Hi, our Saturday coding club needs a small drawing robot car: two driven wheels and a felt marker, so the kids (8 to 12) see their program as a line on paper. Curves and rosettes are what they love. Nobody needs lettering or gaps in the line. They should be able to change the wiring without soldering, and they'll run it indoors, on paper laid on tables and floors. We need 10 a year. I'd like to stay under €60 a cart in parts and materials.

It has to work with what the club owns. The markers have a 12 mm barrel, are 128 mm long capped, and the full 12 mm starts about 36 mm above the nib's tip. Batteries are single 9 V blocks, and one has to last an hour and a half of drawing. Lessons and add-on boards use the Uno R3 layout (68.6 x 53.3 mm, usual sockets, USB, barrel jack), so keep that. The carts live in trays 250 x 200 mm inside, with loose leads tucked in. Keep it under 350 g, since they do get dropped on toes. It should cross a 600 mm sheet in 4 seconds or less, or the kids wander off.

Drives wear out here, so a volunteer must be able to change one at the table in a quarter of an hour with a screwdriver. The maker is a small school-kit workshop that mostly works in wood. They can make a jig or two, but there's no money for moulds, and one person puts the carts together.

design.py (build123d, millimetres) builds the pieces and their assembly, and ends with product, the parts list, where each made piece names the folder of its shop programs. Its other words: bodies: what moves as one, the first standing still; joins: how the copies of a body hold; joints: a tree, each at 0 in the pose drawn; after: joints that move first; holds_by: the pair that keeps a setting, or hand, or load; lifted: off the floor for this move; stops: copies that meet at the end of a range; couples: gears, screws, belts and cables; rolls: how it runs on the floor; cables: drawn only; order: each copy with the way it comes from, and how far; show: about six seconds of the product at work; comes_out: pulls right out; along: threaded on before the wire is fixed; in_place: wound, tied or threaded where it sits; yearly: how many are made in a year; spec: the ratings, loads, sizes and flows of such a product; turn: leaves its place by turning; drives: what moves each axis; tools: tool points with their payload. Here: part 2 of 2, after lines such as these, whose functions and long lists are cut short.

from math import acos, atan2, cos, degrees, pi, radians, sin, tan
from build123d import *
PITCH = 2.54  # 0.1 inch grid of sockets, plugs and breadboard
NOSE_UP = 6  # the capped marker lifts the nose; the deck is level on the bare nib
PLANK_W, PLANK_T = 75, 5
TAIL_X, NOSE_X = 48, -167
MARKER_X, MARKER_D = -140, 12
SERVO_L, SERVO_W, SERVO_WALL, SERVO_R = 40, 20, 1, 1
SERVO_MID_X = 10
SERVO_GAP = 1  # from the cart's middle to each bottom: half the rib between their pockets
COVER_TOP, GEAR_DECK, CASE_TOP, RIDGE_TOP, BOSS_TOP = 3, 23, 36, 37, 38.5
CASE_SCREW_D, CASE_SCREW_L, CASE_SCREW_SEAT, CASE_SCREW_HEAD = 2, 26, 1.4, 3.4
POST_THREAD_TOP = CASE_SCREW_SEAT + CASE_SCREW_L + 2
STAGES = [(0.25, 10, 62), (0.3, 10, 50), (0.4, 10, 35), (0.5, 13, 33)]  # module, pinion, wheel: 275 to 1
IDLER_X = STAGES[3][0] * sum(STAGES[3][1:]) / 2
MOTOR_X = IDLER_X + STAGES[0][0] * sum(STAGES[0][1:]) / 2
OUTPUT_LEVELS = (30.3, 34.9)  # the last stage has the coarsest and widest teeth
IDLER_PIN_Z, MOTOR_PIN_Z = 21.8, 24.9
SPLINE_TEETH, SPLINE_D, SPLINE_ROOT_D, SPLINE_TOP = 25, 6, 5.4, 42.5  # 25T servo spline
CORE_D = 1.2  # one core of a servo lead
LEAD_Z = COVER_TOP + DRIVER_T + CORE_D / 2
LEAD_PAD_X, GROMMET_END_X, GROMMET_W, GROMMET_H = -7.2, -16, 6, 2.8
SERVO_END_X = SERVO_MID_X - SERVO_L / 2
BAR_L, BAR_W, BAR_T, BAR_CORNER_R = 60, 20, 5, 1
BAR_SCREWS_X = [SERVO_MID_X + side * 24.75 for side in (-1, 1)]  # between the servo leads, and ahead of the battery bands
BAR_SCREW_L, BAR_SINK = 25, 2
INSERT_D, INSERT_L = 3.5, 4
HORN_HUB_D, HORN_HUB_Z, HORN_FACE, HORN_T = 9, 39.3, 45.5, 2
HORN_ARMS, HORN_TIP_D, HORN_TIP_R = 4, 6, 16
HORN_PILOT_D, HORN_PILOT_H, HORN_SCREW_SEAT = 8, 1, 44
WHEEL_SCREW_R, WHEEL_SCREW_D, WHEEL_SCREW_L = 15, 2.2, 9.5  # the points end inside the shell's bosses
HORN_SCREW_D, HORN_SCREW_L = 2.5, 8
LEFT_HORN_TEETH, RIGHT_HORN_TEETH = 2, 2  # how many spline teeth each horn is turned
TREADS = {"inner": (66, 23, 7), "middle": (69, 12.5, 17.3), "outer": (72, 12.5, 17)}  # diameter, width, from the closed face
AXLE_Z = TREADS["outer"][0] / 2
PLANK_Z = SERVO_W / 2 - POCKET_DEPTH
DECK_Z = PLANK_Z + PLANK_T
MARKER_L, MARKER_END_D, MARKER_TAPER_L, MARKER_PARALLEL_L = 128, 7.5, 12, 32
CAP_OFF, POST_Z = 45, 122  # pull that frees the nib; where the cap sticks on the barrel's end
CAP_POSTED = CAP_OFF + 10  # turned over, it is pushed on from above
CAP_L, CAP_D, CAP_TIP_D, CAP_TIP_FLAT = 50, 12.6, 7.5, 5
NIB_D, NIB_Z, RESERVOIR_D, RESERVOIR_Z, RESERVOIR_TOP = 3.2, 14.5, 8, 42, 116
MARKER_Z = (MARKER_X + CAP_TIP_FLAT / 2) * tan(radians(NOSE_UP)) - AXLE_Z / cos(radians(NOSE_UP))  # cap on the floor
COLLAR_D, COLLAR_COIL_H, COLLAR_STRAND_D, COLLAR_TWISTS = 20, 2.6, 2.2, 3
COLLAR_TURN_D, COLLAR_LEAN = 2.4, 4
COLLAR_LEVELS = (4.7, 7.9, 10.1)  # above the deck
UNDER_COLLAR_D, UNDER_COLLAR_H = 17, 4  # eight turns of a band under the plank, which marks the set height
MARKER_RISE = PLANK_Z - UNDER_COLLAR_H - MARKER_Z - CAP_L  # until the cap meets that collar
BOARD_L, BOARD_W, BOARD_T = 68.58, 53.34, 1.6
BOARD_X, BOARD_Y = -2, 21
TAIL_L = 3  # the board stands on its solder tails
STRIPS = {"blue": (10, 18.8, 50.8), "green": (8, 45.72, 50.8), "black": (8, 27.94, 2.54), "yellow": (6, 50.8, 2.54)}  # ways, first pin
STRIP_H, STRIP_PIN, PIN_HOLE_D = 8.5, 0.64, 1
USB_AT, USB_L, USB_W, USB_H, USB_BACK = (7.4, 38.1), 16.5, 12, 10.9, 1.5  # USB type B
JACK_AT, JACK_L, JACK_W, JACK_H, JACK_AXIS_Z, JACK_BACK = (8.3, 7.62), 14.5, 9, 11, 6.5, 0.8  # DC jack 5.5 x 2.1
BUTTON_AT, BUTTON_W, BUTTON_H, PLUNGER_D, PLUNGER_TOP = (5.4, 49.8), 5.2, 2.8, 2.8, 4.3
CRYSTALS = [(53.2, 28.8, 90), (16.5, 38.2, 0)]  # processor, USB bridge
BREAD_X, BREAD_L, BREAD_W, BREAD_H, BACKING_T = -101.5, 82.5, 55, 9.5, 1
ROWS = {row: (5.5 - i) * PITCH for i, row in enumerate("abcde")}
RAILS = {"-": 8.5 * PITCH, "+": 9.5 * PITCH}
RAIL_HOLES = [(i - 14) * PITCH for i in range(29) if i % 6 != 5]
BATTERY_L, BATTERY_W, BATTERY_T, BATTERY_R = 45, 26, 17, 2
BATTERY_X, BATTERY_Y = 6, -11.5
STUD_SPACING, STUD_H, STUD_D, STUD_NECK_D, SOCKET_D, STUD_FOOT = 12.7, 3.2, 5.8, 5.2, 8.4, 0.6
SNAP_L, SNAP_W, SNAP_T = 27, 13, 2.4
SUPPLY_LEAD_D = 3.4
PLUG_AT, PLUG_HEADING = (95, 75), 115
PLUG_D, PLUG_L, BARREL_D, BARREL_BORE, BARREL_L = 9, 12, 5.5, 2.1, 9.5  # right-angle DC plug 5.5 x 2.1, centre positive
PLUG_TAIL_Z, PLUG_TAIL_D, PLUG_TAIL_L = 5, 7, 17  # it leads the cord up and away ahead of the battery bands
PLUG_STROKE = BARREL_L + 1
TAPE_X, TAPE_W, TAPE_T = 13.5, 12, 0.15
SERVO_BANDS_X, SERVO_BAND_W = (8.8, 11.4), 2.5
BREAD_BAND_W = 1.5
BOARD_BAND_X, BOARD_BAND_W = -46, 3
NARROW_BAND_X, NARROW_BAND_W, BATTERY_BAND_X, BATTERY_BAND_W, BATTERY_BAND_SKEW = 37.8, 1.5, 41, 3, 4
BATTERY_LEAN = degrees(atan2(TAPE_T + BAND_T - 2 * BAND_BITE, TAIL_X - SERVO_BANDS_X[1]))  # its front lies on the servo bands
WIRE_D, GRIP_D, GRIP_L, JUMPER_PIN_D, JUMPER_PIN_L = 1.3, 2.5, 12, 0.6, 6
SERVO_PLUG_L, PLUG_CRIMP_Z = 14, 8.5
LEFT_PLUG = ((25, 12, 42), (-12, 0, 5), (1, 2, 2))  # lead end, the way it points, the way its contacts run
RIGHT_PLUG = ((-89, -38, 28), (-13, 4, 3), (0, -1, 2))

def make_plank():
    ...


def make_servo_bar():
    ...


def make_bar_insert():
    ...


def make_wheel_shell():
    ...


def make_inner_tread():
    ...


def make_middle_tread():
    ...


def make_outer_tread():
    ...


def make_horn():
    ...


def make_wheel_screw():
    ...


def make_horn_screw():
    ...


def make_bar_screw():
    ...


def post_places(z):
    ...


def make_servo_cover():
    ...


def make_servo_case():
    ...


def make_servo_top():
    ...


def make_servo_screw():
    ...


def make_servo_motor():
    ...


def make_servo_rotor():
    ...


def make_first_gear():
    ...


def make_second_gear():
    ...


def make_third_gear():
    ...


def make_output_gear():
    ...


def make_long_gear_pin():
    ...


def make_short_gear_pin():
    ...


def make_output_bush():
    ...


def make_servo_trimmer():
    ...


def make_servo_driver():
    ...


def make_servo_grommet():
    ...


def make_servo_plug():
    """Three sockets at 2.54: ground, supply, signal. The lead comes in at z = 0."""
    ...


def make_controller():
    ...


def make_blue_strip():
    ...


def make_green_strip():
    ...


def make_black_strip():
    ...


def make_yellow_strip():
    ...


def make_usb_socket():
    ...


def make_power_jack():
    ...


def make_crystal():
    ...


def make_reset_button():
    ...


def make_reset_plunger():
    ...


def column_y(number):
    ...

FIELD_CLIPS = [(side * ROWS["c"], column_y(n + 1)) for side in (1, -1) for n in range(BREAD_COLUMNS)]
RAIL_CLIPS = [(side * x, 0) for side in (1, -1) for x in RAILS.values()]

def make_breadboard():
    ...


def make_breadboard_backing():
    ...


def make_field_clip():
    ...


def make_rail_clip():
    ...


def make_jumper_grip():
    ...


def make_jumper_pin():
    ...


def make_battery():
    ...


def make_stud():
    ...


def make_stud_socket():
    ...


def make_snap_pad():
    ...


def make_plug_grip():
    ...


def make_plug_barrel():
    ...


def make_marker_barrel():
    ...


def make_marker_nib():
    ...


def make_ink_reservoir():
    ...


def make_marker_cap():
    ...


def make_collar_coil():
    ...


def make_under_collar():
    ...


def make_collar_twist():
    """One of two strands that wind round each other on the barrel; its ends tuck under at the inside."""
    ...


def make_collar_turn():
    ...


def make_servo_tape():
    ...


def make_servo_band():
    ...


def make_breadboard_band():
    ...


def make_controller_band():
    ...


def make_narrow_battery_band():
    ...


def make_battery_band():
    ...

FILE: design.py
# ---------------------------------------------------------------- places

FLOOR = Rot(Z=-90)  # the nose points to +y, the blue wheel to +x
CART = FLOOR * Location((0, 0, AXLE_Z), (0, NOSE_UP, 0))
SERVOS = [CART * Location((0, -SERVO_GAP, 0), (90, 0, 0)), CART * Location((0, SERVO_GAP, 0), (-90, 0, 0))]  # left, right
HORNS = [servo * Rot(Z=teeth * 360 / SPLINE_TEETH) for servo, teeth in zip(SERVOS, (LEFT_HORN_TEETH, RIGHT_HORN_TEETH))]
WHEELS = [horn * Pos(Z=HORN_FACE) for horn in HORNS]
MARKER = CART * Pos(MARKER_X, 0, MARKER_Z)
COLLAR = CART * Pos(MARKER_X, 0, DECK_Z)
BOARD = CART * Location((BOARD_X, BOARD_Y, DECK_Z + TAIL_L), (0, 0, 180))
BREAD = CART * Pos(BREAD_X, 0, DECK_Z)
BATTERY = CART * Location((TAIL_X, BATTERY_Y, DECK_Z), (0, BATTERY_LEAN, 0)) * Location((BATTERY_X - TAIL_X, 0, BATTERY_T / 2), (0, 90, 0))
SNAP = BATTERY * Pos(Z=BATTERY_L + STUD_H + STUD_FOOT)
PLUG = FLOOR * Location((*PLUG_AT, PLUG_D / 2), (0, 0, PLUG_HEADING)) * Rot(0, 90, 180)
SERVO_PLUGS = [CART * Plane(at, x_dir=Vector(way).cross(Vector(across)).cross(Vector(way)), z_dir=way).location for at, way, across in (LEFT_PLUG, RIGHT_PLUG)]


def on_board(x, y, turn=0):
    return BOARD * Location((x, y, BOARD_T), (0, 0, turn))


def point(place, *xyz):
    return (place * Pos(*xyz)).position


def way(place, *xyz):
    return (point(place, *xyz) - place.position).normalized()


def swing(start, end):
    """Centre, axis and angle of the one turn that carries the z axis of a place onto that of another."""
    carry, before, after = end.position - start.position, way(start, 0, 0, 1), way(end, 0, 0, 1)
    axis = carry.cross(after - before).normalized()
    angle = atan2(axis.dot(before.cross(after)), before.dot(after) - axis.dot(before) ** 2)
    return start.position + carry / 2 + axis.cross(carry) / (2 * tan(angle / 2)), axis, degrees(angle)


PLUGGED_IN = on_board(*JACK_AT) * Location((JACK_BACK - JACK_L - PLUG_L, 0, JACK_AXIS_Z), (0, 90, 0))
PLUG_PIVOT, PLUG_AXIS, PLUG_SWING = swing(PLUG, PLUGGED_IN)


# ---------------------------------------------------------------- wiring

def field(row, column):
    return BREAD * Pos(ROWS[row], column_y(column), BREAD_H), f"Field clip-{column}"


def rail(pole, hole):
    return BREAD * Pos(RAILS[pole], RAIL_HOLES[hole - 1], BREAD_H), f"Rail clip-{list(RAILS).index(pole) + 1}"


def header(colour, pin):
    _, x, y = STRIPS[colour]
    return on_board(x + (pin - 1) * PITCH, y) * Pos(Z=STRIP_H + 0.5), f"{colour.capitalize()} strip-1"


def plug(side, pin):
    return SERVO_PLUGS[side] * Pos((pin - 2) * PITCH, 0, SERVO_PLUG_L + 0.5), f"Servo plug-{side + 1}"


RED, CRIMSON, ORANGE, BROWN, YELLOW, GREEN, BLUE, BLACK = "#d8442f", "#c22a3c", "#ee7430", "#5a2a1c", "#dcd65a", "#129a8a", "#2443b4", "#17171a"
JUMPERS = [  # colour, from, to, and the arch between in the cart's frame
    (YELLOW, header("black", 5), rail("+", 25), [(-37, 19, 44), (-30, 14, 47), (-30, 6, 50), (-40, 4, 46), (-54, 10, 41), (-66, 18, 39), (-74, 29, 43)]),  # 5 V to the rail
    (RED, header("black", 7), rail("-", 25), [(-41, 19, 53), (-38, 21, 66), (-42, 24, 81), (-53, 28, 91), (-68, 32, 91), (-84, 36, 81), (-96, 38, 65), (-97, 38, 51), (-85, 36, 44)]),  # ground to the rail
    (YELLOW, rail("-", 6), field("b", 5), [(-82, -19, 48), (-83, -18, 60), (-76, -17, 65), (-63, -14, 63), (-51, -12, 62), (-45, -19, 62), (-52, -26, 61), (-67, -26, 56), (-81, -27, 49)]),  # left ground
    (BLUE, rail("+", 6), field("a", 6), [(-81, -16, 42), (-91, -12, 44), (-99, -7, 47), (-108, -1, 46), (-121, 0, 43), (-129, -6, 40), (-131, -13, 38), (-126, -20, 39), (-116, -26, 42), (-103, -30, 47), (-92, -27, 45)]),  # left supply
    (GREEN, header("blue", 9), field("a", 7), [(-40, -32, 45), (-40, -40, 49), (-50, -43, 49), (-67, -40, 46), (-88, -36, 46), (-99, -33, 51), (-104, -28, 54), (-101, -18, 51), (-91, -19, 44)]),  # pin 9, left signal
    (CRIMSON, field("e", 5), plug(0, 1), [(-97, -26, 45), (-96, -25, 57), (-88, -22, 68), (-76, -17, 77), (-62, -11, 82), (-48, -5, 80), (-33, 1, 74), (-21, 5, 65), (-10, 9, 56)]),
    (BLACK, field("e", 6), plug(0, 2), [(-97, -23, 48), (-94, -20, 63), (-88, -15, 73), (-78, -9, 78), (-62, -2, 78), (-43, 4, 74), (-27, 7, 69), (-13, 11, 59)]),
    (RED, field("e", 7), plug(0, 3), [(-97, -21, 43), (-97, -19, 54), (-94, -16, 65), (-87, -10, 72), (-76, -2, 71), (-60, 10, 63), (-43, 16, 56), (-25, 17, 57), (-10, 15, 57)]),
    (RED, rail("+", 16), field("b", 18), [(-80, 10, 43), (-83, 11, 53), (-80, 14, 66), (-76, 19, 79), (-77, 24, 91), (-84, 28, 99), (-94, 29, 98), (-101, 27, 89), (-102, 22, 76), (-101, 16, 64), (-94, 12, 53), (-91, 7, 43)]),  # right supply
    (BLUE, header("blue", 8), field("a", 19), [(-38, -29, 50), (-35, -27, 64), (-34, -24, 78), (-39, -19, 88), (-51, -13, 93), (-65, -6, 93), (-79, 1, 86), (-88, 6, 73), (-91, 9, 57), (-89, 9, 45)]),  # pin 10, right signal
    (BLACK, rail("-", 16), field("e", 20), [(-84, 6, 41), (-92, 1, 42), (-101, -2, 39), (-114, -7, 34), (-128, -12, 31), (-140, -11, 31), (-148, -4, 32), (-151, 6, 35), (-148, 16, 38), (-136, 24, 42), (-121, 22, 46), (-108, 18, 47), (-100, 13, 43)]),  # right ground
    (BLUE, field("d", 20), plug(1, 1), [(-96, 12, 46), (-99, 13, 57), (-104, 16, 69), (-115, 20, 79), (-128, 24, 80), (-141, 26, 72), (-147, 25, 59), (-145, 20, 44), (-135, 7, 33), (-128, -10, 33), (-122, -21, 32)]),
    (RED, field("d", 18), plug(1, 2), [(-94, 6, 50), (-94, 8, 64), (-98, 13, 74), (-108, 21, 82), (-122, 28, 81), (-132, 30, 74), (-140, 28, 62), (-139, 21, 45), (-132, 9, 31), (-125, -8, 34), (-121, -22, 35)]),
    (BLUE, field("d", 19), plug(1, 3), [(-97, 9, 46), (-100, 11, 57), (-105, 14, 69), (-115, 18, 80), (-128, 22, 81), (-140, 24, 74), (-146, 23, 60), (-143, 18, 45), (-133, 6, 36), (-127, -12, 37), (-122, -25, 38)]),
]
JUMPER_ENDS = [end for _, start, finish, _ in JUMPERS for end in (start, finish)]
SERVO_LEADS = [  # middle of each ribbon from its grommet to its plug
    [(-24, -8, 0), (-33, -22, -3), (-45, -38, -1), (-53, -54, 5), (-48, -66, 19), (-38, -72, 31), (-24, -74, 40), (-6, -68, 43), (15, -56, 38), (38, -45, 29), (56, -34, 23), (65, -21, 20), (63, -3, 22), (51, 9, 26), (36, 12, 35)],
    [(-25, 8, 0), (-29, 22, 0), (-27, 36, 1), (-24, 41, 12), (-21, 41, 28), (-23, 39, 49), (-32, 39, 63), (-42, 39, 80), (-51, 37, 90), (-61, 32, 89), (-60, 25, 79), (-54, 16, 66), (-44, 7, 55), (-38, -3, 44), (-34, -12, 37), (-37, -20, 32), (-47, -26, 30), (-61, -34, 30), (-77, -40, 27)],
]
SUPPLY_LEAD = [(66, -16, 7), (80, -17, -4), (98, -8, -14), (116, 8, -20), (126, 28, -21), (130, 53, -20), (133, 72, -20), (125, 86, -20)]


def cable(colour, diameter, points, leaves, arrives, ends_on="chassis"):
    """A cable from the chassis that runs smoothly through points."""
    bodies = ["chassis"] * (len(points) - 1) + [ends_on]
    ways = [leaves, *[((b - a).normalized() + (c - b).normalized()).normalized() for a, b, c in zip(points, points[1:], points[2:])], arrives]
    return {"d": diameter, "finish": f"{colour} plastic", "through": [[body, list(p), list(w)] for body, p, w in zip(bodies, points, ways)]}


def jumper(colour, start, finish, arch):
    (first, _), (last, _) = start, finish
    points = [point(first, 0, 0, GRIP_L - 1), *[point(CART, *p) for p in arch], point(last, 0, 0, GRIP_L - 1)]
    return cable(colour, WIRE_D, points, way(first, 0, 0, 1), way(last, 0, 0, -1))


def ribbon(side):
    """Ground, supply and signal side by side, from the servo's board to its plug, with the twist spread evenly."""
    servo, end = SERVOS[side], SERVO_PLUGS[side]
    middle = [point(servo, GROMMET_END_X, 0, LEAD_Z), *[point(CART, *p) for p in SERVO_LEADS[side]], end.position]
    ways = [(c - a).normalized() for a, c in zip(middle, middle[2:])] + [way(end, 0, 0, 1)]
    across = [way(servo, 0, 1, 0)]
    for along in ways:
        across.append((across[-1] - along * across[-1].dot(along)).normalized())
    twist = atan2(ways[-1].dot(across[-1].cross(way(end, 1, 0, 0))), across[-1].dot(way(end, 1, 0, 0)))
    across[1:] = [a * cos(twist * i / len(ways)) + w.cross(a) * sin(twist * i / len(ways)) for i, (a, w) in enumerate(zip(across[1:], ways), 1)]
    return [cable(colour, CORE_D, [point(servo, LEAD_PAD_X, k * CORE_D, LEAD_Z), point(servo, SERVO_END_X, k * CORE_D, LEAD_Z), point(servo, GROMMET_END_X + 1, k * CORE_D, LEAD_Z),
                                   *[p + a * k * CORE_D for p, a in zip(middle[1:-1], across[1:])], point(end, k * PITCH, 0, -1), point(end, k * PITCH, 0, PLUG_CRIMP_Z)], way(servo, -1, 0, 0), ways[-1])
            for k, colour in ((-1, BROWN), (0, CRIMSON), (1, ORANGE))]


if __name__ == "__main__":
    shell, horn, wheel_screw, horn_screw = make_wheel_shell(), make_horn(), make_wheel_screw(), make_horn_screw()
    inner_tread, middle_tread, outer_tread = make_inner_tread(), make_middle_tread(), make_outer_tread()
    servo_cover, servo_case, servo_top, servo_screw = make_servo_cover(), make_servo_case(), make_servo_top(), make_servo_screw()
    motor, rotor, trimmer, driver, grommet = make_servo_motor(), make_servo_rotor(), make_servo_trimmer(), make_servo_driver(), make_servo_grommet()
    first_gear, second_gear, third_gear, output_gear = make_first_gear(), make_second_gear(), make_third_gear(), make_output_gear()
    long_pin, short_pin, bush, servo_plug = make_long_gear_pin(), make_short_gear_pin(), make_output_bush(), make_servo_plug()
    field_clip, rail_clip, jumper_grip, jumper_pin = make_field_clip(), make_rail_clip(), make_jumper_grip(), make_jumper_pin()
    stud, stud_socket, collar_twist, collar_turn = make_stud(), make_stud_socket(), make_collar_twist(), make_collar_turn()
    servo_band, bread_band, crystal = make_servo_band(), make_breadboard_band(), make_crystal()
    bar_insert, bar_screw = make_bar_insert(), make_bar_screw()

    assembly = Compound(children=[
        CART * Pos(Z=PLANK_Z) * make_plank(),  # Plank-1
        *[s * servo_cover for s in SERVOS],  # Servo cover
        *[s * servo_case for s in SERVOS],  # Servo case
        *[s * servo_top for s in SERVOS],  # Servo top
        *[s * Location(p, (180, 0, 0)) * servo_screw for s in SERVOS for p in post_places(CASE_SCREW_SEAT)],  # Servo screw
        *[s * Pos(MOTOR_X, 0) * motor for s in SERVOS],  # Servo motor
        *[s * Pos(MOTOR_X, 0) * rotor for s in SERVOS],  # Servo rotor
        *[s * Pos(IDLER_X, 0) * first_gear for s in SERVOS],  # First gear
        *[s * Pos(MOTOR_X, 0) * second_gear for s in SERVOS],  # Second gear
        *[s * Pos(IDLER_X, 0) * third_gear for s in SERVOS],  # Third gear
        *[s * output_gear for s in SERVOS],  # Output gear
        *[s * Pos(IDLER_X, 0, IDLER_PIN_Z) * long_pin for s in SERVOS],  # Long gear pin
        *[s * Pos(MOTOR_X, 0, MOTOR_PIN_Z) * short_pin for s in SERVOS],  # Short gear pin
        *[s * Pos(Z=CASE_TOP - SERVO_WALL) * bush for s in SERVOS],  # Output bush
        *[s * trimmer for s in SERVOS],  # Servo trimmer
        *[s * driver for s in SERVOS],  # Servo driver
        *[s * Pos(Z=LEAD_Z) * grommet for s in SERVOS],  # Servo grommet
        *[p * servo_plug for p in SERVO_PLUGS],  # Servo plug
        *[h * horn for h in HORNS],  # Horn
        *[h * Pos(Z=HORN_SCREW_SEAT) * horn_screw for h in HORNS],  # Horn screw
        *[w * p * Location((0, 0, -HORN_T), (180, 0, 0)) * wheel_screw for w in WHEELS for p in PolarLocations(WHEEL_SCREW_R, HORN_ARMS)],  # Wheel screw
        WHEELS[0] * shell,  # Black wheel shell-1
        WHEELS[1] * shell,  # Blue wheel shell-1
        *[w * Pos(Z=TREADS["inner"][2]) * inner_tread for w in WHEELS],  # Inner tread
        *[w * Pos(Z=TREADS["middle"][2]) * middle_tread for w in WHEELS],  # Middle tread
        *[w * Pos(Z=TREADS["outer"][2]) * outer_tread for w in WHEELS],  # Outer tread
        CART * Pos(TAPE_X, 0) * make_servo_tape(),  # Servo tape-1
        CART * Pos(SERVO_BANDS_X[0], 0) * servo_band,  # Blue servo band-1
        CART * Pos(SERVO_BANDS_X[1], 0) * servo_band,  # Green servo band-1
        CART * Pos(SERVO_MID_X, 0, -SERVO_W / 2 - BAR_T) * make_servo_bar(),  # Servo bar-1
        *[CART * Pos(x, 0, PLANK_Z) * bar_insert for x in BAR_SCREWS_X],  # Bar insert
        *[CART * Location((x, 0, BAR_SINK - SERVO_W / 2 - BAR_T), (180, 0, 0)) * bar_screw for x in BAR_SCREWS_X],  # Bar screw
        BOARD * make_controller(),  # Controller-1
        on_board(*STRIPS["blue"][1:]) * make_blue_strip(),  # Blue strip-1
        on_board(*STRIPS["green"][1:]) * make_green_strip(),  # Green strip-1
        on_board(*STRIPS["black"][1:]) * make_black_strip(),  # Black strip-1
        on_board(*STRIPS["yellow"][1:]) * make_yellow_strip(),  # Yellow strip-1
        on_board(*USB_AT) * make_usb_socket(),  # USB socket-1
        on_board(*JACK_AT) * make_power_jack(),  # Power jack-1
        on_board(*CRYSTALS[0]) * crystal,  # Processor crystal-1
        on_board(*CRYSTALS[1]) * crystal,  # Bridge crystal-1
        on_board(*BUTTON_AT) * make_reset_button(),  # Reset button-1
        on_board(*BUTTON_AT) * Pos(Z=BUTTON_H) * make_reset_plunger(),  # Reset plunger-1
        CART * Pos(BOARD_BAND_X, 0) * make_controller_band(),  # Controller band-1
        BREAD * make_breadboard(),  # Breadboard-1
        BREAD * make_breadboard_backing(),  # Breadboard backing-1
        *[BREAD * Pos(x, y, BACKING_T) * field_clip for x, y in FIELD_CLIPS],  # Field clip
        *[BREAD * Location((x, y, BACKING_T), (0, 0, 90)) * rail_clip for x, y in RAIL_CLIPS],  # Rail clip
        CART * Pos(BREAD_X - BREAD_BAND_W / 2, 0) * bread_band,  # Yellow breadboard band-1
        CART * Pos(BREAD_X + BREAD_BAND_W / 2, 0) * bread_band,  # Blue breadboard band-1
        *[place * jumper_grip for place, _ in JUMPER_ENDS],  # Jumper grip
        *[place * jumper_pin for place, _ in JUMPER_ENDS],  # Jumper pin
        BATTERY * make_battery(),  # Battery-1
        BATTERY * Pos(0, STUD_SPACING / 2, BATTERY_L) * stud,  # Battery stud-1
        BATTERY * Pos(0, -STUD_SPACING / 2, BATTERY_L) * stud_socket,  # Battery socket-1
        CART * Pos(NARROW_BAND_X, 0) * make_narrow_battery_band(),  # Narrow battery band-1
        CART * Pos(BATTERY_BAND_X, 0) * make_battery_band(),  # Battery band-1
        SNAP * make_snap_pad(),  # Snap pad-1
        SNAP * Location((0, -STUD_SPACING / 2, 0), (180, 0, 0)) * stud,  # Snap stud-1
        SNAP * Location((0, STUD_SPACING / 2, 0), (180, 0, 0)) * stud_socket,  # Snap socket-1
        PLUG * make_plug_grip(),  # Barrel plug-1
        PLUG * Pos(Z=PLUG_L) * make_plug_barrel(),  # Plug sleeve-1
        MARKER * make_marker_barrel(),  # Marker barrel-1
        MARKER * make_marker_nib(),  # Marker nib-1
        MARKER * Pos(Z=RESERVOIR_Z) * make_ink_reservoir(),  # Ink reservoir-1
        MARKER * make_marker_cap(),  # Marker cap-1
        COLLAR * Pos(Z=-PLANK_T - UNDER_COLLAR_H) * make_under_collar(),  # Under collar-1
        COLLAR * make_collar_coil(),  # Collar coil-1
        *[COLLAR * Location((0, 0, COLLAR_LEVELS[0]), (0, 0, i * 180 / COLLAR_TWISTS)) * collar_twist for i in range(2)],  # Collar twist
        COLLAR * Location((0, 0, COLLAR_LEVELS[1]), (0, COLLAR_LEAN, 0)) * collar_turn,  # Green collar turn-1
        COLLAR * Location((0, 0, COLLAR_LEVELS[2]), (0, COLLAR_LEAN, 0)) * collar_turn,  # Yellow collar turn-1
    ])


# ---------------------------------------------------------------- product

SERVO = "continuous-rotation servo, standard size, 5 V, 0.35 N m, 60 rpm, 275:1 spur gearbox, stop trimmed from outside"
STALL_TORQUE = 0.35
BREADBOARD = "solderless breadboard, 400 contacts, 2 A"
JUMPER = "jumper wire 24 AWG with moulded pins"
CELL = "9 V alkaline battery 6LR61"
SNAP_LEAD = "9 V battery snap with lead and right-angle barrel plug 5.5 x 2.1"
PEN = "fine-point felt marker"
BAND_YELLOW, OFF_WHITE = "#e0d23a", "#dedac8"
SIDES = ("left", "right")
UP, DOWN, BACK = list(way(CART, 0, 0, 1)), list(way(CART, 0, 0, -1)), list(way(BATTERY, 0, 0, 1))
OUTWARD = [list(way(servo, 0, 0, 1)) for servo in SERVOS]
SHELLS = ("Black wheel shell-1", "Blue wheel shell-1")
TRAIN = [("rotor", "Servo rotor", MOTOR_X), ("first gear", "First gear", IDLER_X), ("second gear", "Second gear", MOTOR_X), ("third gear", "Third gear", IDLER_X), ("wheel", "Output gear", 0)]
SERVO_PARTS = ["Servo cover", "Servo case", "Servo top", "Servo motor", "Long gear pin", "Short gear pin", "Output bush", "Servo trimmer", "Servo driver", "Servo grommet", *[piece for _, piece, _ in TRAIN]]
SOLDERED = [f"{colour.capitalize()} strip-1" for colour in STRIPS] + ["USB socket-1", "Power jack-1", "Processor crystal-1", "Bridge crystal-1", "Reset button-1"]
MARKER_PARTS = ["Marker barrel-1", "Marker nib-1", "Ink reservoir-1"]
COLLAR_BANDS = ["Under collar-1", "Collar coil-1", "Collar twist-1", "Collar twist-2", "Green collar turn-1", "Yellow collar turn-1"]
DECK_BANDS = {"Blue servo band-1": ["Servo tape-1"], "Green servo band-1": ["Servo tape-1"], "Controller band-1": ["Plank-1", "Blue strip-1", "Yellow strip-1"],
              "Yellow breadboard band-1": ["Plank-1", "Breadboard-1"], "Blue breadboard band-1": ["Plank-1", "Breadboard-1"], "Narrow battery band-1": ["Plank-1", "Battery-1"], "Battery band-1": ["Plank-1", "Battery-1"]}


def bought(name, finish, material, grams, **more):
    return {"bought": name, "finish": finish, "material": material, "grams": grams, **more}


def rubber_band(colour, grams):
    return bought("rubber band", f"{colour} rubber", "rubber NR", grams)


def four(piece, side):
    return [f"{piece}-{4 * side + i}" for i in range(1, 5)]


def treads(side):
    return [f"{layer.capitalize()} tread-{side + 1}" for layer in TREADS]


def wheel_steps(side):
    inward = [-v for v in OUTWARD[side]]
    return [
        {"group": f"{SIDES[side]} wheel", "steps": [
            {"put": [SHELLS[side]]},
            *[{"put": [tread], "from": inward, "travel": 35} for tread in treads(side)],
            {"put": [f"Horn-{side + 1}"], "from": inward, "travel": 10},
            {"put": four("Wheel screw", side), "from": inward, "travel": 15}]},
        {"put": [f"@{SIDES[side]} wheel"], "from": OUTWARD[side], "travel": 20},
        {"put": [f"Horn screw-{side + 1}"], "from": OUTWARD[side], "travel": 55},
    ]


product = {
    "name": "Two-wheel drawing cart",
    "yearly": 10,
    "pieces": {
        "Plank": {"folder": "plank", "material": "spruce", "finish": "spruce"},
        "Servo bar": {"folder": "servo_bar", "material": "spruce", "finish": "spruce"},
        "Black wheel shell": {"folder": "wheel_shell", "material": "PETG", "finish": "#0e0e10 plastic"},  # printed in glossy filament: 20 a year don't pay for a mould
        "Blue wheel shell": {"folder": "wheel_shell", "material": "PETG", "finish": "#1648bc plastic"},
        **{f"{layer.capitalize()} tread": {"folder": f"{layer}_tread", "material": "rubber NR", "finish": f"{OFF_WHITE} rubber"} for layer in TREADS},
        "Controller": {"folder": "controller", "material": "FR4", "finish": "#d2281c plastic"},  # a stock board of this outline has no rail for the servos
        "Servo cover": bought(SERVO, "black plastic", "ABS", 1.5),
        "Servo case": bought(SERVO, "black plastic", "ABS", 4.5),
        "Servo top": bought(SERVO, "black plastic", "ABS", 4, threads=[{"male": False, "d": CASE_SCREW_D, "pitch": 0.4, "from": a, "to": b} for a, b in zip(post_places(GEAR_DECK), post_places(POST_THREAD_TOP))]),
        "Servo screw": bought(SERVO, "zinc steel", "steel", 0.6, threads=[{"male": True, "d": CASE_SCREW_D, "pitch": 0.4, "from": [0, 0, 0], "to": [0, 0, -CASE_SCREW_L]}]),
        "Servo motor": bought(SERVO, "zinc steel", "steel", 11),
        "Servo rotor": bought(SERVO, "brass", "steel", 7),
        "First gear": bought(SERVO, "white plastic", "PA6", 0.4),
        "Second gear": bought(SERVO, "white plastic", "acetal (POM)", 0.4),
        "Third gear": bought(SERVO, "white plastic", "PA6", 0.6),
        "Output gear": bought(SERVO, "white plastic", "acetal (POM)", 1.2, threads=[{"male": False, "d": HORN_SCREW_D, "pitch": 0.45, "from": [0, 0, SPLINE_TOP], "to": [0, 0, OUTPUT_LEVELS[1]]}]),
        "Long gear pin": bought(SERVO, "steel", "steel", 0.2),
        "Short gear pin": bought(SERVO, "steel", "steel", 0.15),
        "Output bush": bought(SERVO, "bronze", "sintered bronze", 0.5),
        "Servo trimmer": bought(SERVO, "dark grey plastic", "PA6", 1.2),
        "Servo driver": bought(SERVO, "#2f8a3c paint", "FR4", 1.5),
        "Servo grommet": bought(SERVO, "black rubber", "rubber", 0.2),
        "Servo plug": bought("servo lead with three-way plug, 2.54 pitch", "black plastic", "PA6", 0.6),
        "Horn": bought("servo horn, four arms, 25T spline", "black plastic", "PA6", 1.4),
        "Horn screw": {"bought": "ISO7045 M2.5x8"},
        "Wheel screw": {"bought": "TAPPING 2.2x9.5"},
        "Bar screw": {"bought": "ISO7045 M2.5x25"},
        "Bar insert": bought("threaded insert M2.5, 3.5 x 4", "brass", "brass", 0.2, threads=[{"male": False, "d": HORN_SCREW_D, "pitch": 0.45, "from": [0, 0, 0], "to": [0, 0, INSERT_L]}]),
        "Servo tape": bought("masking tape 12 mm", "#e6e0d0 paint", "card", 0.3, flexible=True),
        "Blue servo band": rubber_band(BLUE, 0.4),
        "Green servo band": rubber_band(GREEN, 0.4),
        "Blue strip": bought("socket strip 1 x 10, 2.54 pitch, 3 A", "#1c4cc8 plastic", "PBT-GF30", 0.9),
        "Green strip": bought("socket strip 1 x 8, 2.54 pitch, 3 A, green", "#2f7a3c plastic", "PBT-GF30", 0.7),
        "Black strip": bought("socket strip 1 x 8, 2.54 pitch, 3 A, black", "black plastic", "PBT-GF30", 0.7),
        "Yellow strip": bought("socket strip 1 x 6, 2.54 pitch, 3 A", "#c8b43c plastic", "PBT-GF30", 0.5),
        "USB socket": bought("USB type B socket, right angle", "nickel", "steel", 3.5),
        "Power jack": bought("DC barrel jack 5.5 x 2.1, right angle, 2.5 A", "black plastic", "PBT-GF30", 1.5),
        "Processor crystal": bought("crystal 16 MHz, HC-49 SMD", "nickel", "steel", 0.5),
        "Bridge crystal": bought("crystal 12 MHz, HC-49 SMD", "nickel", "steel", 0.5),
        "Reset button": bought("tactile push button, SMD", "steel", "steel", 0.2),
        "Reset plunger": bought("tactile push button, SMD", "#d8505a plastic", "PA6", 0.02),
        "Controller band": rubber_band(BAND_YELLOW, 0.4),
        "Breadboard": bought(BREADBOARD, "#e6eaf0 plastic", "ABS", 22),
        "Breadboard backing": bought(BREADBOARD, "#e6eaf0 plastic", "foam", 1),
        "Field clip": bought(BREADBOARD, "nickel", "phosphor bronze", 0.18, flexible=True),
        "Rail clip": bought(BREADBOARD, "nickel", "phosphor bronze", 1.1, flexible=True),
        "Yellow breadboard band": rubber_band(BAND_YELLOW, 0.25),
        "Blue breadboard band": rubber_band(BLUE, 0.25),
        "Jumper grip": bought(JUMPER, "black plastic", "PVC", 0.06),
        "Jumper pin": bought(JUMPER, "nickel", "brass", 0.04),
        "Battery": bought(CELL, "#141618 paint", "steel", 45),
        "Battery stud": bought(CELL, "nickel", "steel", 0.3),
        "Battery socket": bought(CELL, "nickel", "steel", 0.3),
        "Narrow battery band": rubber_band(BAND_YELLOW, 0.25),
        "Battery band": rubber_band(BAND_YELLOW, 0.4),
        "Snap pad": bought(SNAP_LEAD, "black plastic", "PVC", 1),
        "Snap stud": bought(SNAP_LEAD, "nickel", "brass", 0.3),
        "Snap socket": bought(SNAP_LEAD, "nickel", "brass", 0.3),
        "Barrel plug": bought(SNAP_LEAD, "black plastic", "PVC", 1.8),
        "Plug sleeve": bought(SNAP_LEAD, "nickel", "brass", 1.2),
        "Marker barrel": bought(PEN, "#9aa0b4 plastic", "PP", 4.5),
        "Marker nib": bought(PEN, "#a01820 felt", "felt", 0.2),
        "Ink reservoir": bought(PEN, "#d08088 felt", "felt", 3),
        "Marker cap": bought(PEN, "#a81c28 plastic", "PP", 2),
        "Under collar": rubber_band(BAND_YELLOW, 0.4),
        "Collar coil": rubber_band(GREEN, 0.5),
        "Collar twist": rubber_band(BAND_YELLOW, 0.2),
        "Green collar turn": rubber_band(GREEN, 0.2),
        "Yellow collar turn": rubber_band(BAND_YELLOW, 0.2),
    },
    "bodies": {
        "chassis": ["Plank-1"],
        **{f"{name} {body}": [f"{piece}-{side + 1}"] for side, name in enumerate(SIDES) for body, piece, _ in TRAIN[:-1]},
        **{f"{name} wheel": [f"Output gear-{side + 1}", f"Horn-{side + 1}", f"Horn screw-{side + 1}", SHELLS[side], *four("Wheel screw", side), *treads(side)] for side, name in enumerate(SIDES)},
        "marker": MARKER_PARTS,
        "cap": ["Marker cap-1"],
        "plug": ["Barrel plug-1", "Plug sleeve-1"],
    },
    "joins": [
        # the bar's screws press the cases' inner ends into their pockets; tape and bands hold up the outer ends
        *[[f"Bar insert-{n}", "Plank-1", "glue"] for n in (1, 2)],  # epoxy
        *[["Servo tape-1", held, "glue"] for held in ("Plank-1", "Servo case-1", "Servo case-2")],  # its own adhesive
        # the rubber bands are stretched round their work without a knot
        *[[band, held, "tie"] for band, copies in DECK_BANDS.items() for held in copies],
        # the plank's push fit guides the marker; the collars grip the barrel and are pushed up to the wood from both sides
        ["Collar coil-1", "Plank-1", "rests"],
        ["Under collar-1", "Plank-1", "tie"],
        *[[socket, "Controller-1", "solder"] for socket in SOLDERED],
        *[[a, b, "press"] for side in (0, 1) for a, b in zip(treads(side), [SHELLS[side], *treads(side)])],  # stretched on
        # spring contacts inside the socket strips and servo plugs grip their pins
        *[[f"Jumper pin-{n}", contact, "clamp" if "clip" in contact else "press"] for n, (_, contact) in enumerate(JUMPER_ENDS, 1)],
        ["Snap stud-1", "Battery socket-1", "snap"],
        ["Snap socket-1", "Battery stud-1", "snap"],
    ],
    "joints": [
        *[{"name": f"{name} {body}", "type": "hinge", "on": "chassis", "moves": f"{name} {body}", "at": list(point(SERVOS[side], x, 0, CASE_TOP if body == "wheel" else GEAR_DECK)), "axis": [-1, 0, 0]}
          for side, name in enumerate(SIDES) for body, _, x in reversed(TRAIN)],
        {"name": "marker height", "type": "slide", "on": "chassis", "moves": "marker", "at": list(COLLAR.position), "axis": UP, "range": [PLANK_Z - MARKER_Z - MARKER_L, MARKER_RISE], "comes_out": True, "lifted": True, "holds_by": ["Plank-1", "Marker barrel-1"]},
        # a hand pulls the cap off, turns it over and posts it on the barrel's end; nothing guides the turn
        {"name": "cap", "type": "turn-slide", "on": "marker", "moves": "cap", "at": list(point(MARKER, 0, 0, (CAP_L + POST_Z + CAP_POSTED) / 2)), "axis": DOWN, "about": [1, 0, 0],
         "range": {"slide": [0, CAP_POSTED], "turn": [0, 180]}, "after": {"cap.slide": CAP_OFF}, "comes_out": True, "lifted": True, "holds_by": ["Marker cap-1", "Marker barrel-1"]},
        # a hand carries the plug from the floor to the jack, whose spring contact then holds it; nothing guides the turn
        {"name": "plug", "type": "turn-slide", "on": "chassis", "moves": "plug", "at": list(PLUG_PIVOT), "axis": list(way(PLUGGED_IN, 0, 0, -1)), "about": list(PLUG_AXIS),
         "range": {"slide": [0, PLUG_STROKE], "turn": [0, PLUG_SWING]}, "after": {"plug.slide": PLUG_STROKE}, "comes_out": True, "holds_by": "hand"},
    ],
    "stops": [{"joint": "marker height", "at": MARKER_RISE, "between": ["Marker cap-1", "Under collar-1"]}],

    "couples": [{"follows": f"{name} {fast[0]}", "drive": f"{name} {slow[0]}", "ratio": -wheel / pinion, "between": [f"{fast[1]}-{side + 1}", f"{slow[1]}-{side + 1}"]}
                for side, name in enumerate(SIDES) for fast, slow, (_, pinion, wheel) in reversed(list(zip(TRAIN, TRAIN[1:], STAGES)))],
    "drives": [{"joint": f"{name} wheel", "by": [f"Servo case-{side + 1}", f"Output gear-{side + 1}"], "rated": 0.12, "peak": STALL_TORQUE, "speed": 360, "brake": False} for side, name in enumerate(SIDES)],
    "tools": [{"on": "Marker nib-1", "at": list(point(MARKER, 0, 0, NIB_Z)), "payload_kg": 0.01}],
    "rolls": {"along": [0, 1, 0], "wheels": [[f"{name} wheel", f"Outer tread-{side + 1}"] for side, name in enumerate(SIDES)]},
    # 9 V rail: alkaline block, 0.15 A running, 1.2 A with both servos stalled; snap lead and barrel plug to the 2.5 A jack, 3 A Schottky diode, 1.5 A resettable fuse.
    # Servo rail, 5 V: the controller's 2 A step-down converter with 270 uF, 0.2 A running, 1.4 A at most; yellow jumper (5 V) and red jumper (ground) to the breadboard's rear rails.
    # Logic rail, 5 V: a linear regulator of its own, 0.035 A and 0.13 W of heat. The converter lets go when a tired battery sags to 5.6 V, so this rail keeps 4.5 V or more.
    # Left servo, 0.1 A running, 0.7 A stalled: its own bridge board; ribbon lead and three jumpers to columns 5 (ground), 6 (5 V), 7 (pin 9).
    # Right servo, the same: ribbon lead and three jumpers to columns 20 (ground), 18 (5 V), 19 (pin 10).
    # The program takes 0.5 s from rest to full speed, and reverses through rest: about 0.3 A a servo. USB feeds the logic only.
    # Each servo's stop is trimmed by the screw in its end. Every program begins with 5 s of the same stop pulse, 1.5 ms, to trim it by.
    # No brake, encoder, sensor or switch: the barrel plug goes into the jack to start the cart and is pulled to stop both drives.
    # The battery slips out of its bands to be changed, and to free the USB socket for a new program.
    "cables": [
        cable(BLACK, SUPPLY_LEAD_D, [point(SNAP, SNAP_W / 2 - SNAP_T, 0, SNAP_T / 2), *[point(CART, *p) for p in SUPPLY_LEAD], point(PLUG, 0, PLUG_TAIL_L, PLUG_TAIL_Z)], way(SNAP, 2, -1, 1.5), way(PLUG, 0, -1, 0), "plug"),  # both cores in one sheath
        *ribbon(0),
        *ribbon(1),
        *[jumper(*wire) for wire in JUMPERS],
    ],
    "order": [
        {"put": ["Plank-1"]},
        {"put": ["Bar insert-1", "Bar insert-2"], "from": DOWN, "travel": 10},
        *[{"put": [f"{piece}-{side + 1}" for piece in SERVO_PARTS] + four("Servo screw", side), "from": DOWN, "travel": 30} for side in (0, 1)],
        *[{"put": [wrap], "in_place": "wound"} for wrap in ("Servo tape-1", "Blue servo band-1", "Green servo band-1")],
        {"put": ["Servo bar-1"], "from": DOWN, "travel": 20},
        {"put": ["Bar screw-1", "Bar screw-2"], "from": DOWN, "travel": 35},
        {"put": ["Breadboard-1", "Breadboard backing-1", *[f"Field clip-{n + 1}" for n in range(len(FIELD_CLIPS))], *[f"Rail clip-{n + 1}" for n in range(len(RAIL_CLIPS))]], "from": UP, "travel": 20},
        *[{"put": [band], "in_place": "wound"} for band in ("Yellow breadboard band-1", "Blue breadboard band-1")],
        {"group": "controller", "steps": [{"put": ["Controller-1"]}, {"put": [*SOLDERED, "Reset plunger-1"], "from": UP, "travel": 10}]},  # then it gets its fuses, bootloader and drawing program
        {"put": ["@controller"], "from": UP, "travel": 20},
        {"put": ["Controller band-1"], "in_place": "wound"},
        {"put": ["Battery-1", "Battery stud-1", "Battery socket-1"], "from": UP, "travel": 25},
        {"put": ["Narrow battery band-1", "Battery band-1"], "in_place": "wound"},
        *wheel_steps(0),
        *wheel_steps(1),
        {"put": MARKER_PARTS, "from": DOWN, "travel": 80},  # its tapered end first
        *[{"put": [band], "in_place": "wound"} for band in COLLAR_BANDS],
        {"put": ["Marker cap-1"], "from": DOWN, "travel": 45},
        *[{"put": [f"Jumper grip-{n}", f"Jumper pin-{n}"], "from": list(way(place, 0, 0, 1)), "travel": 10} for n, (place, contact) in enumerate(JUMPER_ENDS, 1) if "plug" not in contact],
        {"put": ["Servo plug-1", "Servo plug-2"], "from": UP, "travel": 20},
        *[{"put": [f"Jumper grip-{n}", f"Jumper pin-{n}"], "from": list(way(place, 0, 0, 1)), "travel": 10} for n, (place, contact) in enumerate(JUMPER_ENDS, 1) if "plug" in contact],
        {"put": ["Snap pad-1", "Snap stud-1", "Snap socket-1"], "from": BACK, "travel": 15},
        {"put": ["Barrel plug-1", "Plug sleeve-1"], "from": [0, 0, 1], "travel": 20},
    ],
    "show": [
        {"move": {"cap.slide": CAP_OFF}, "seconds": 0.5},
        {"move": {"cap.turn": 180}, "seconds": 0.7},
        {"move": {"cap.slide": CAP_POSTED}, "seconds": 0.3},
        {"move": {"marker height": -NIB_Z}, "seconds": 0.3},
        {"move": {"plug.slide": PLUG_STROKE, "plug.turn": PLUG_SWING / 2}, "seconds": 0.3},
        {"move": {"plug.turn": PLUG_SWING}, "seconds": 0.3},
        {"move": {"plug.slide": 0}, "seconds": 0.3},
        {"move": {"roll": 250}, "seconds": 1.8},
        {"move": {"roll": 0}, "seconds": 1.8},
    ],
    "spec": {
        "grams": 306,
        "volts": 9,
        "watts": 1.5,  # running
        "run_hours": 1.5,  # until the battery sags so far that the servo rail lets go
        "loads": [{"joint": f"{name} wheel", "newton_metres": STALL_TORQUE} for name in SIDES],
    },
}
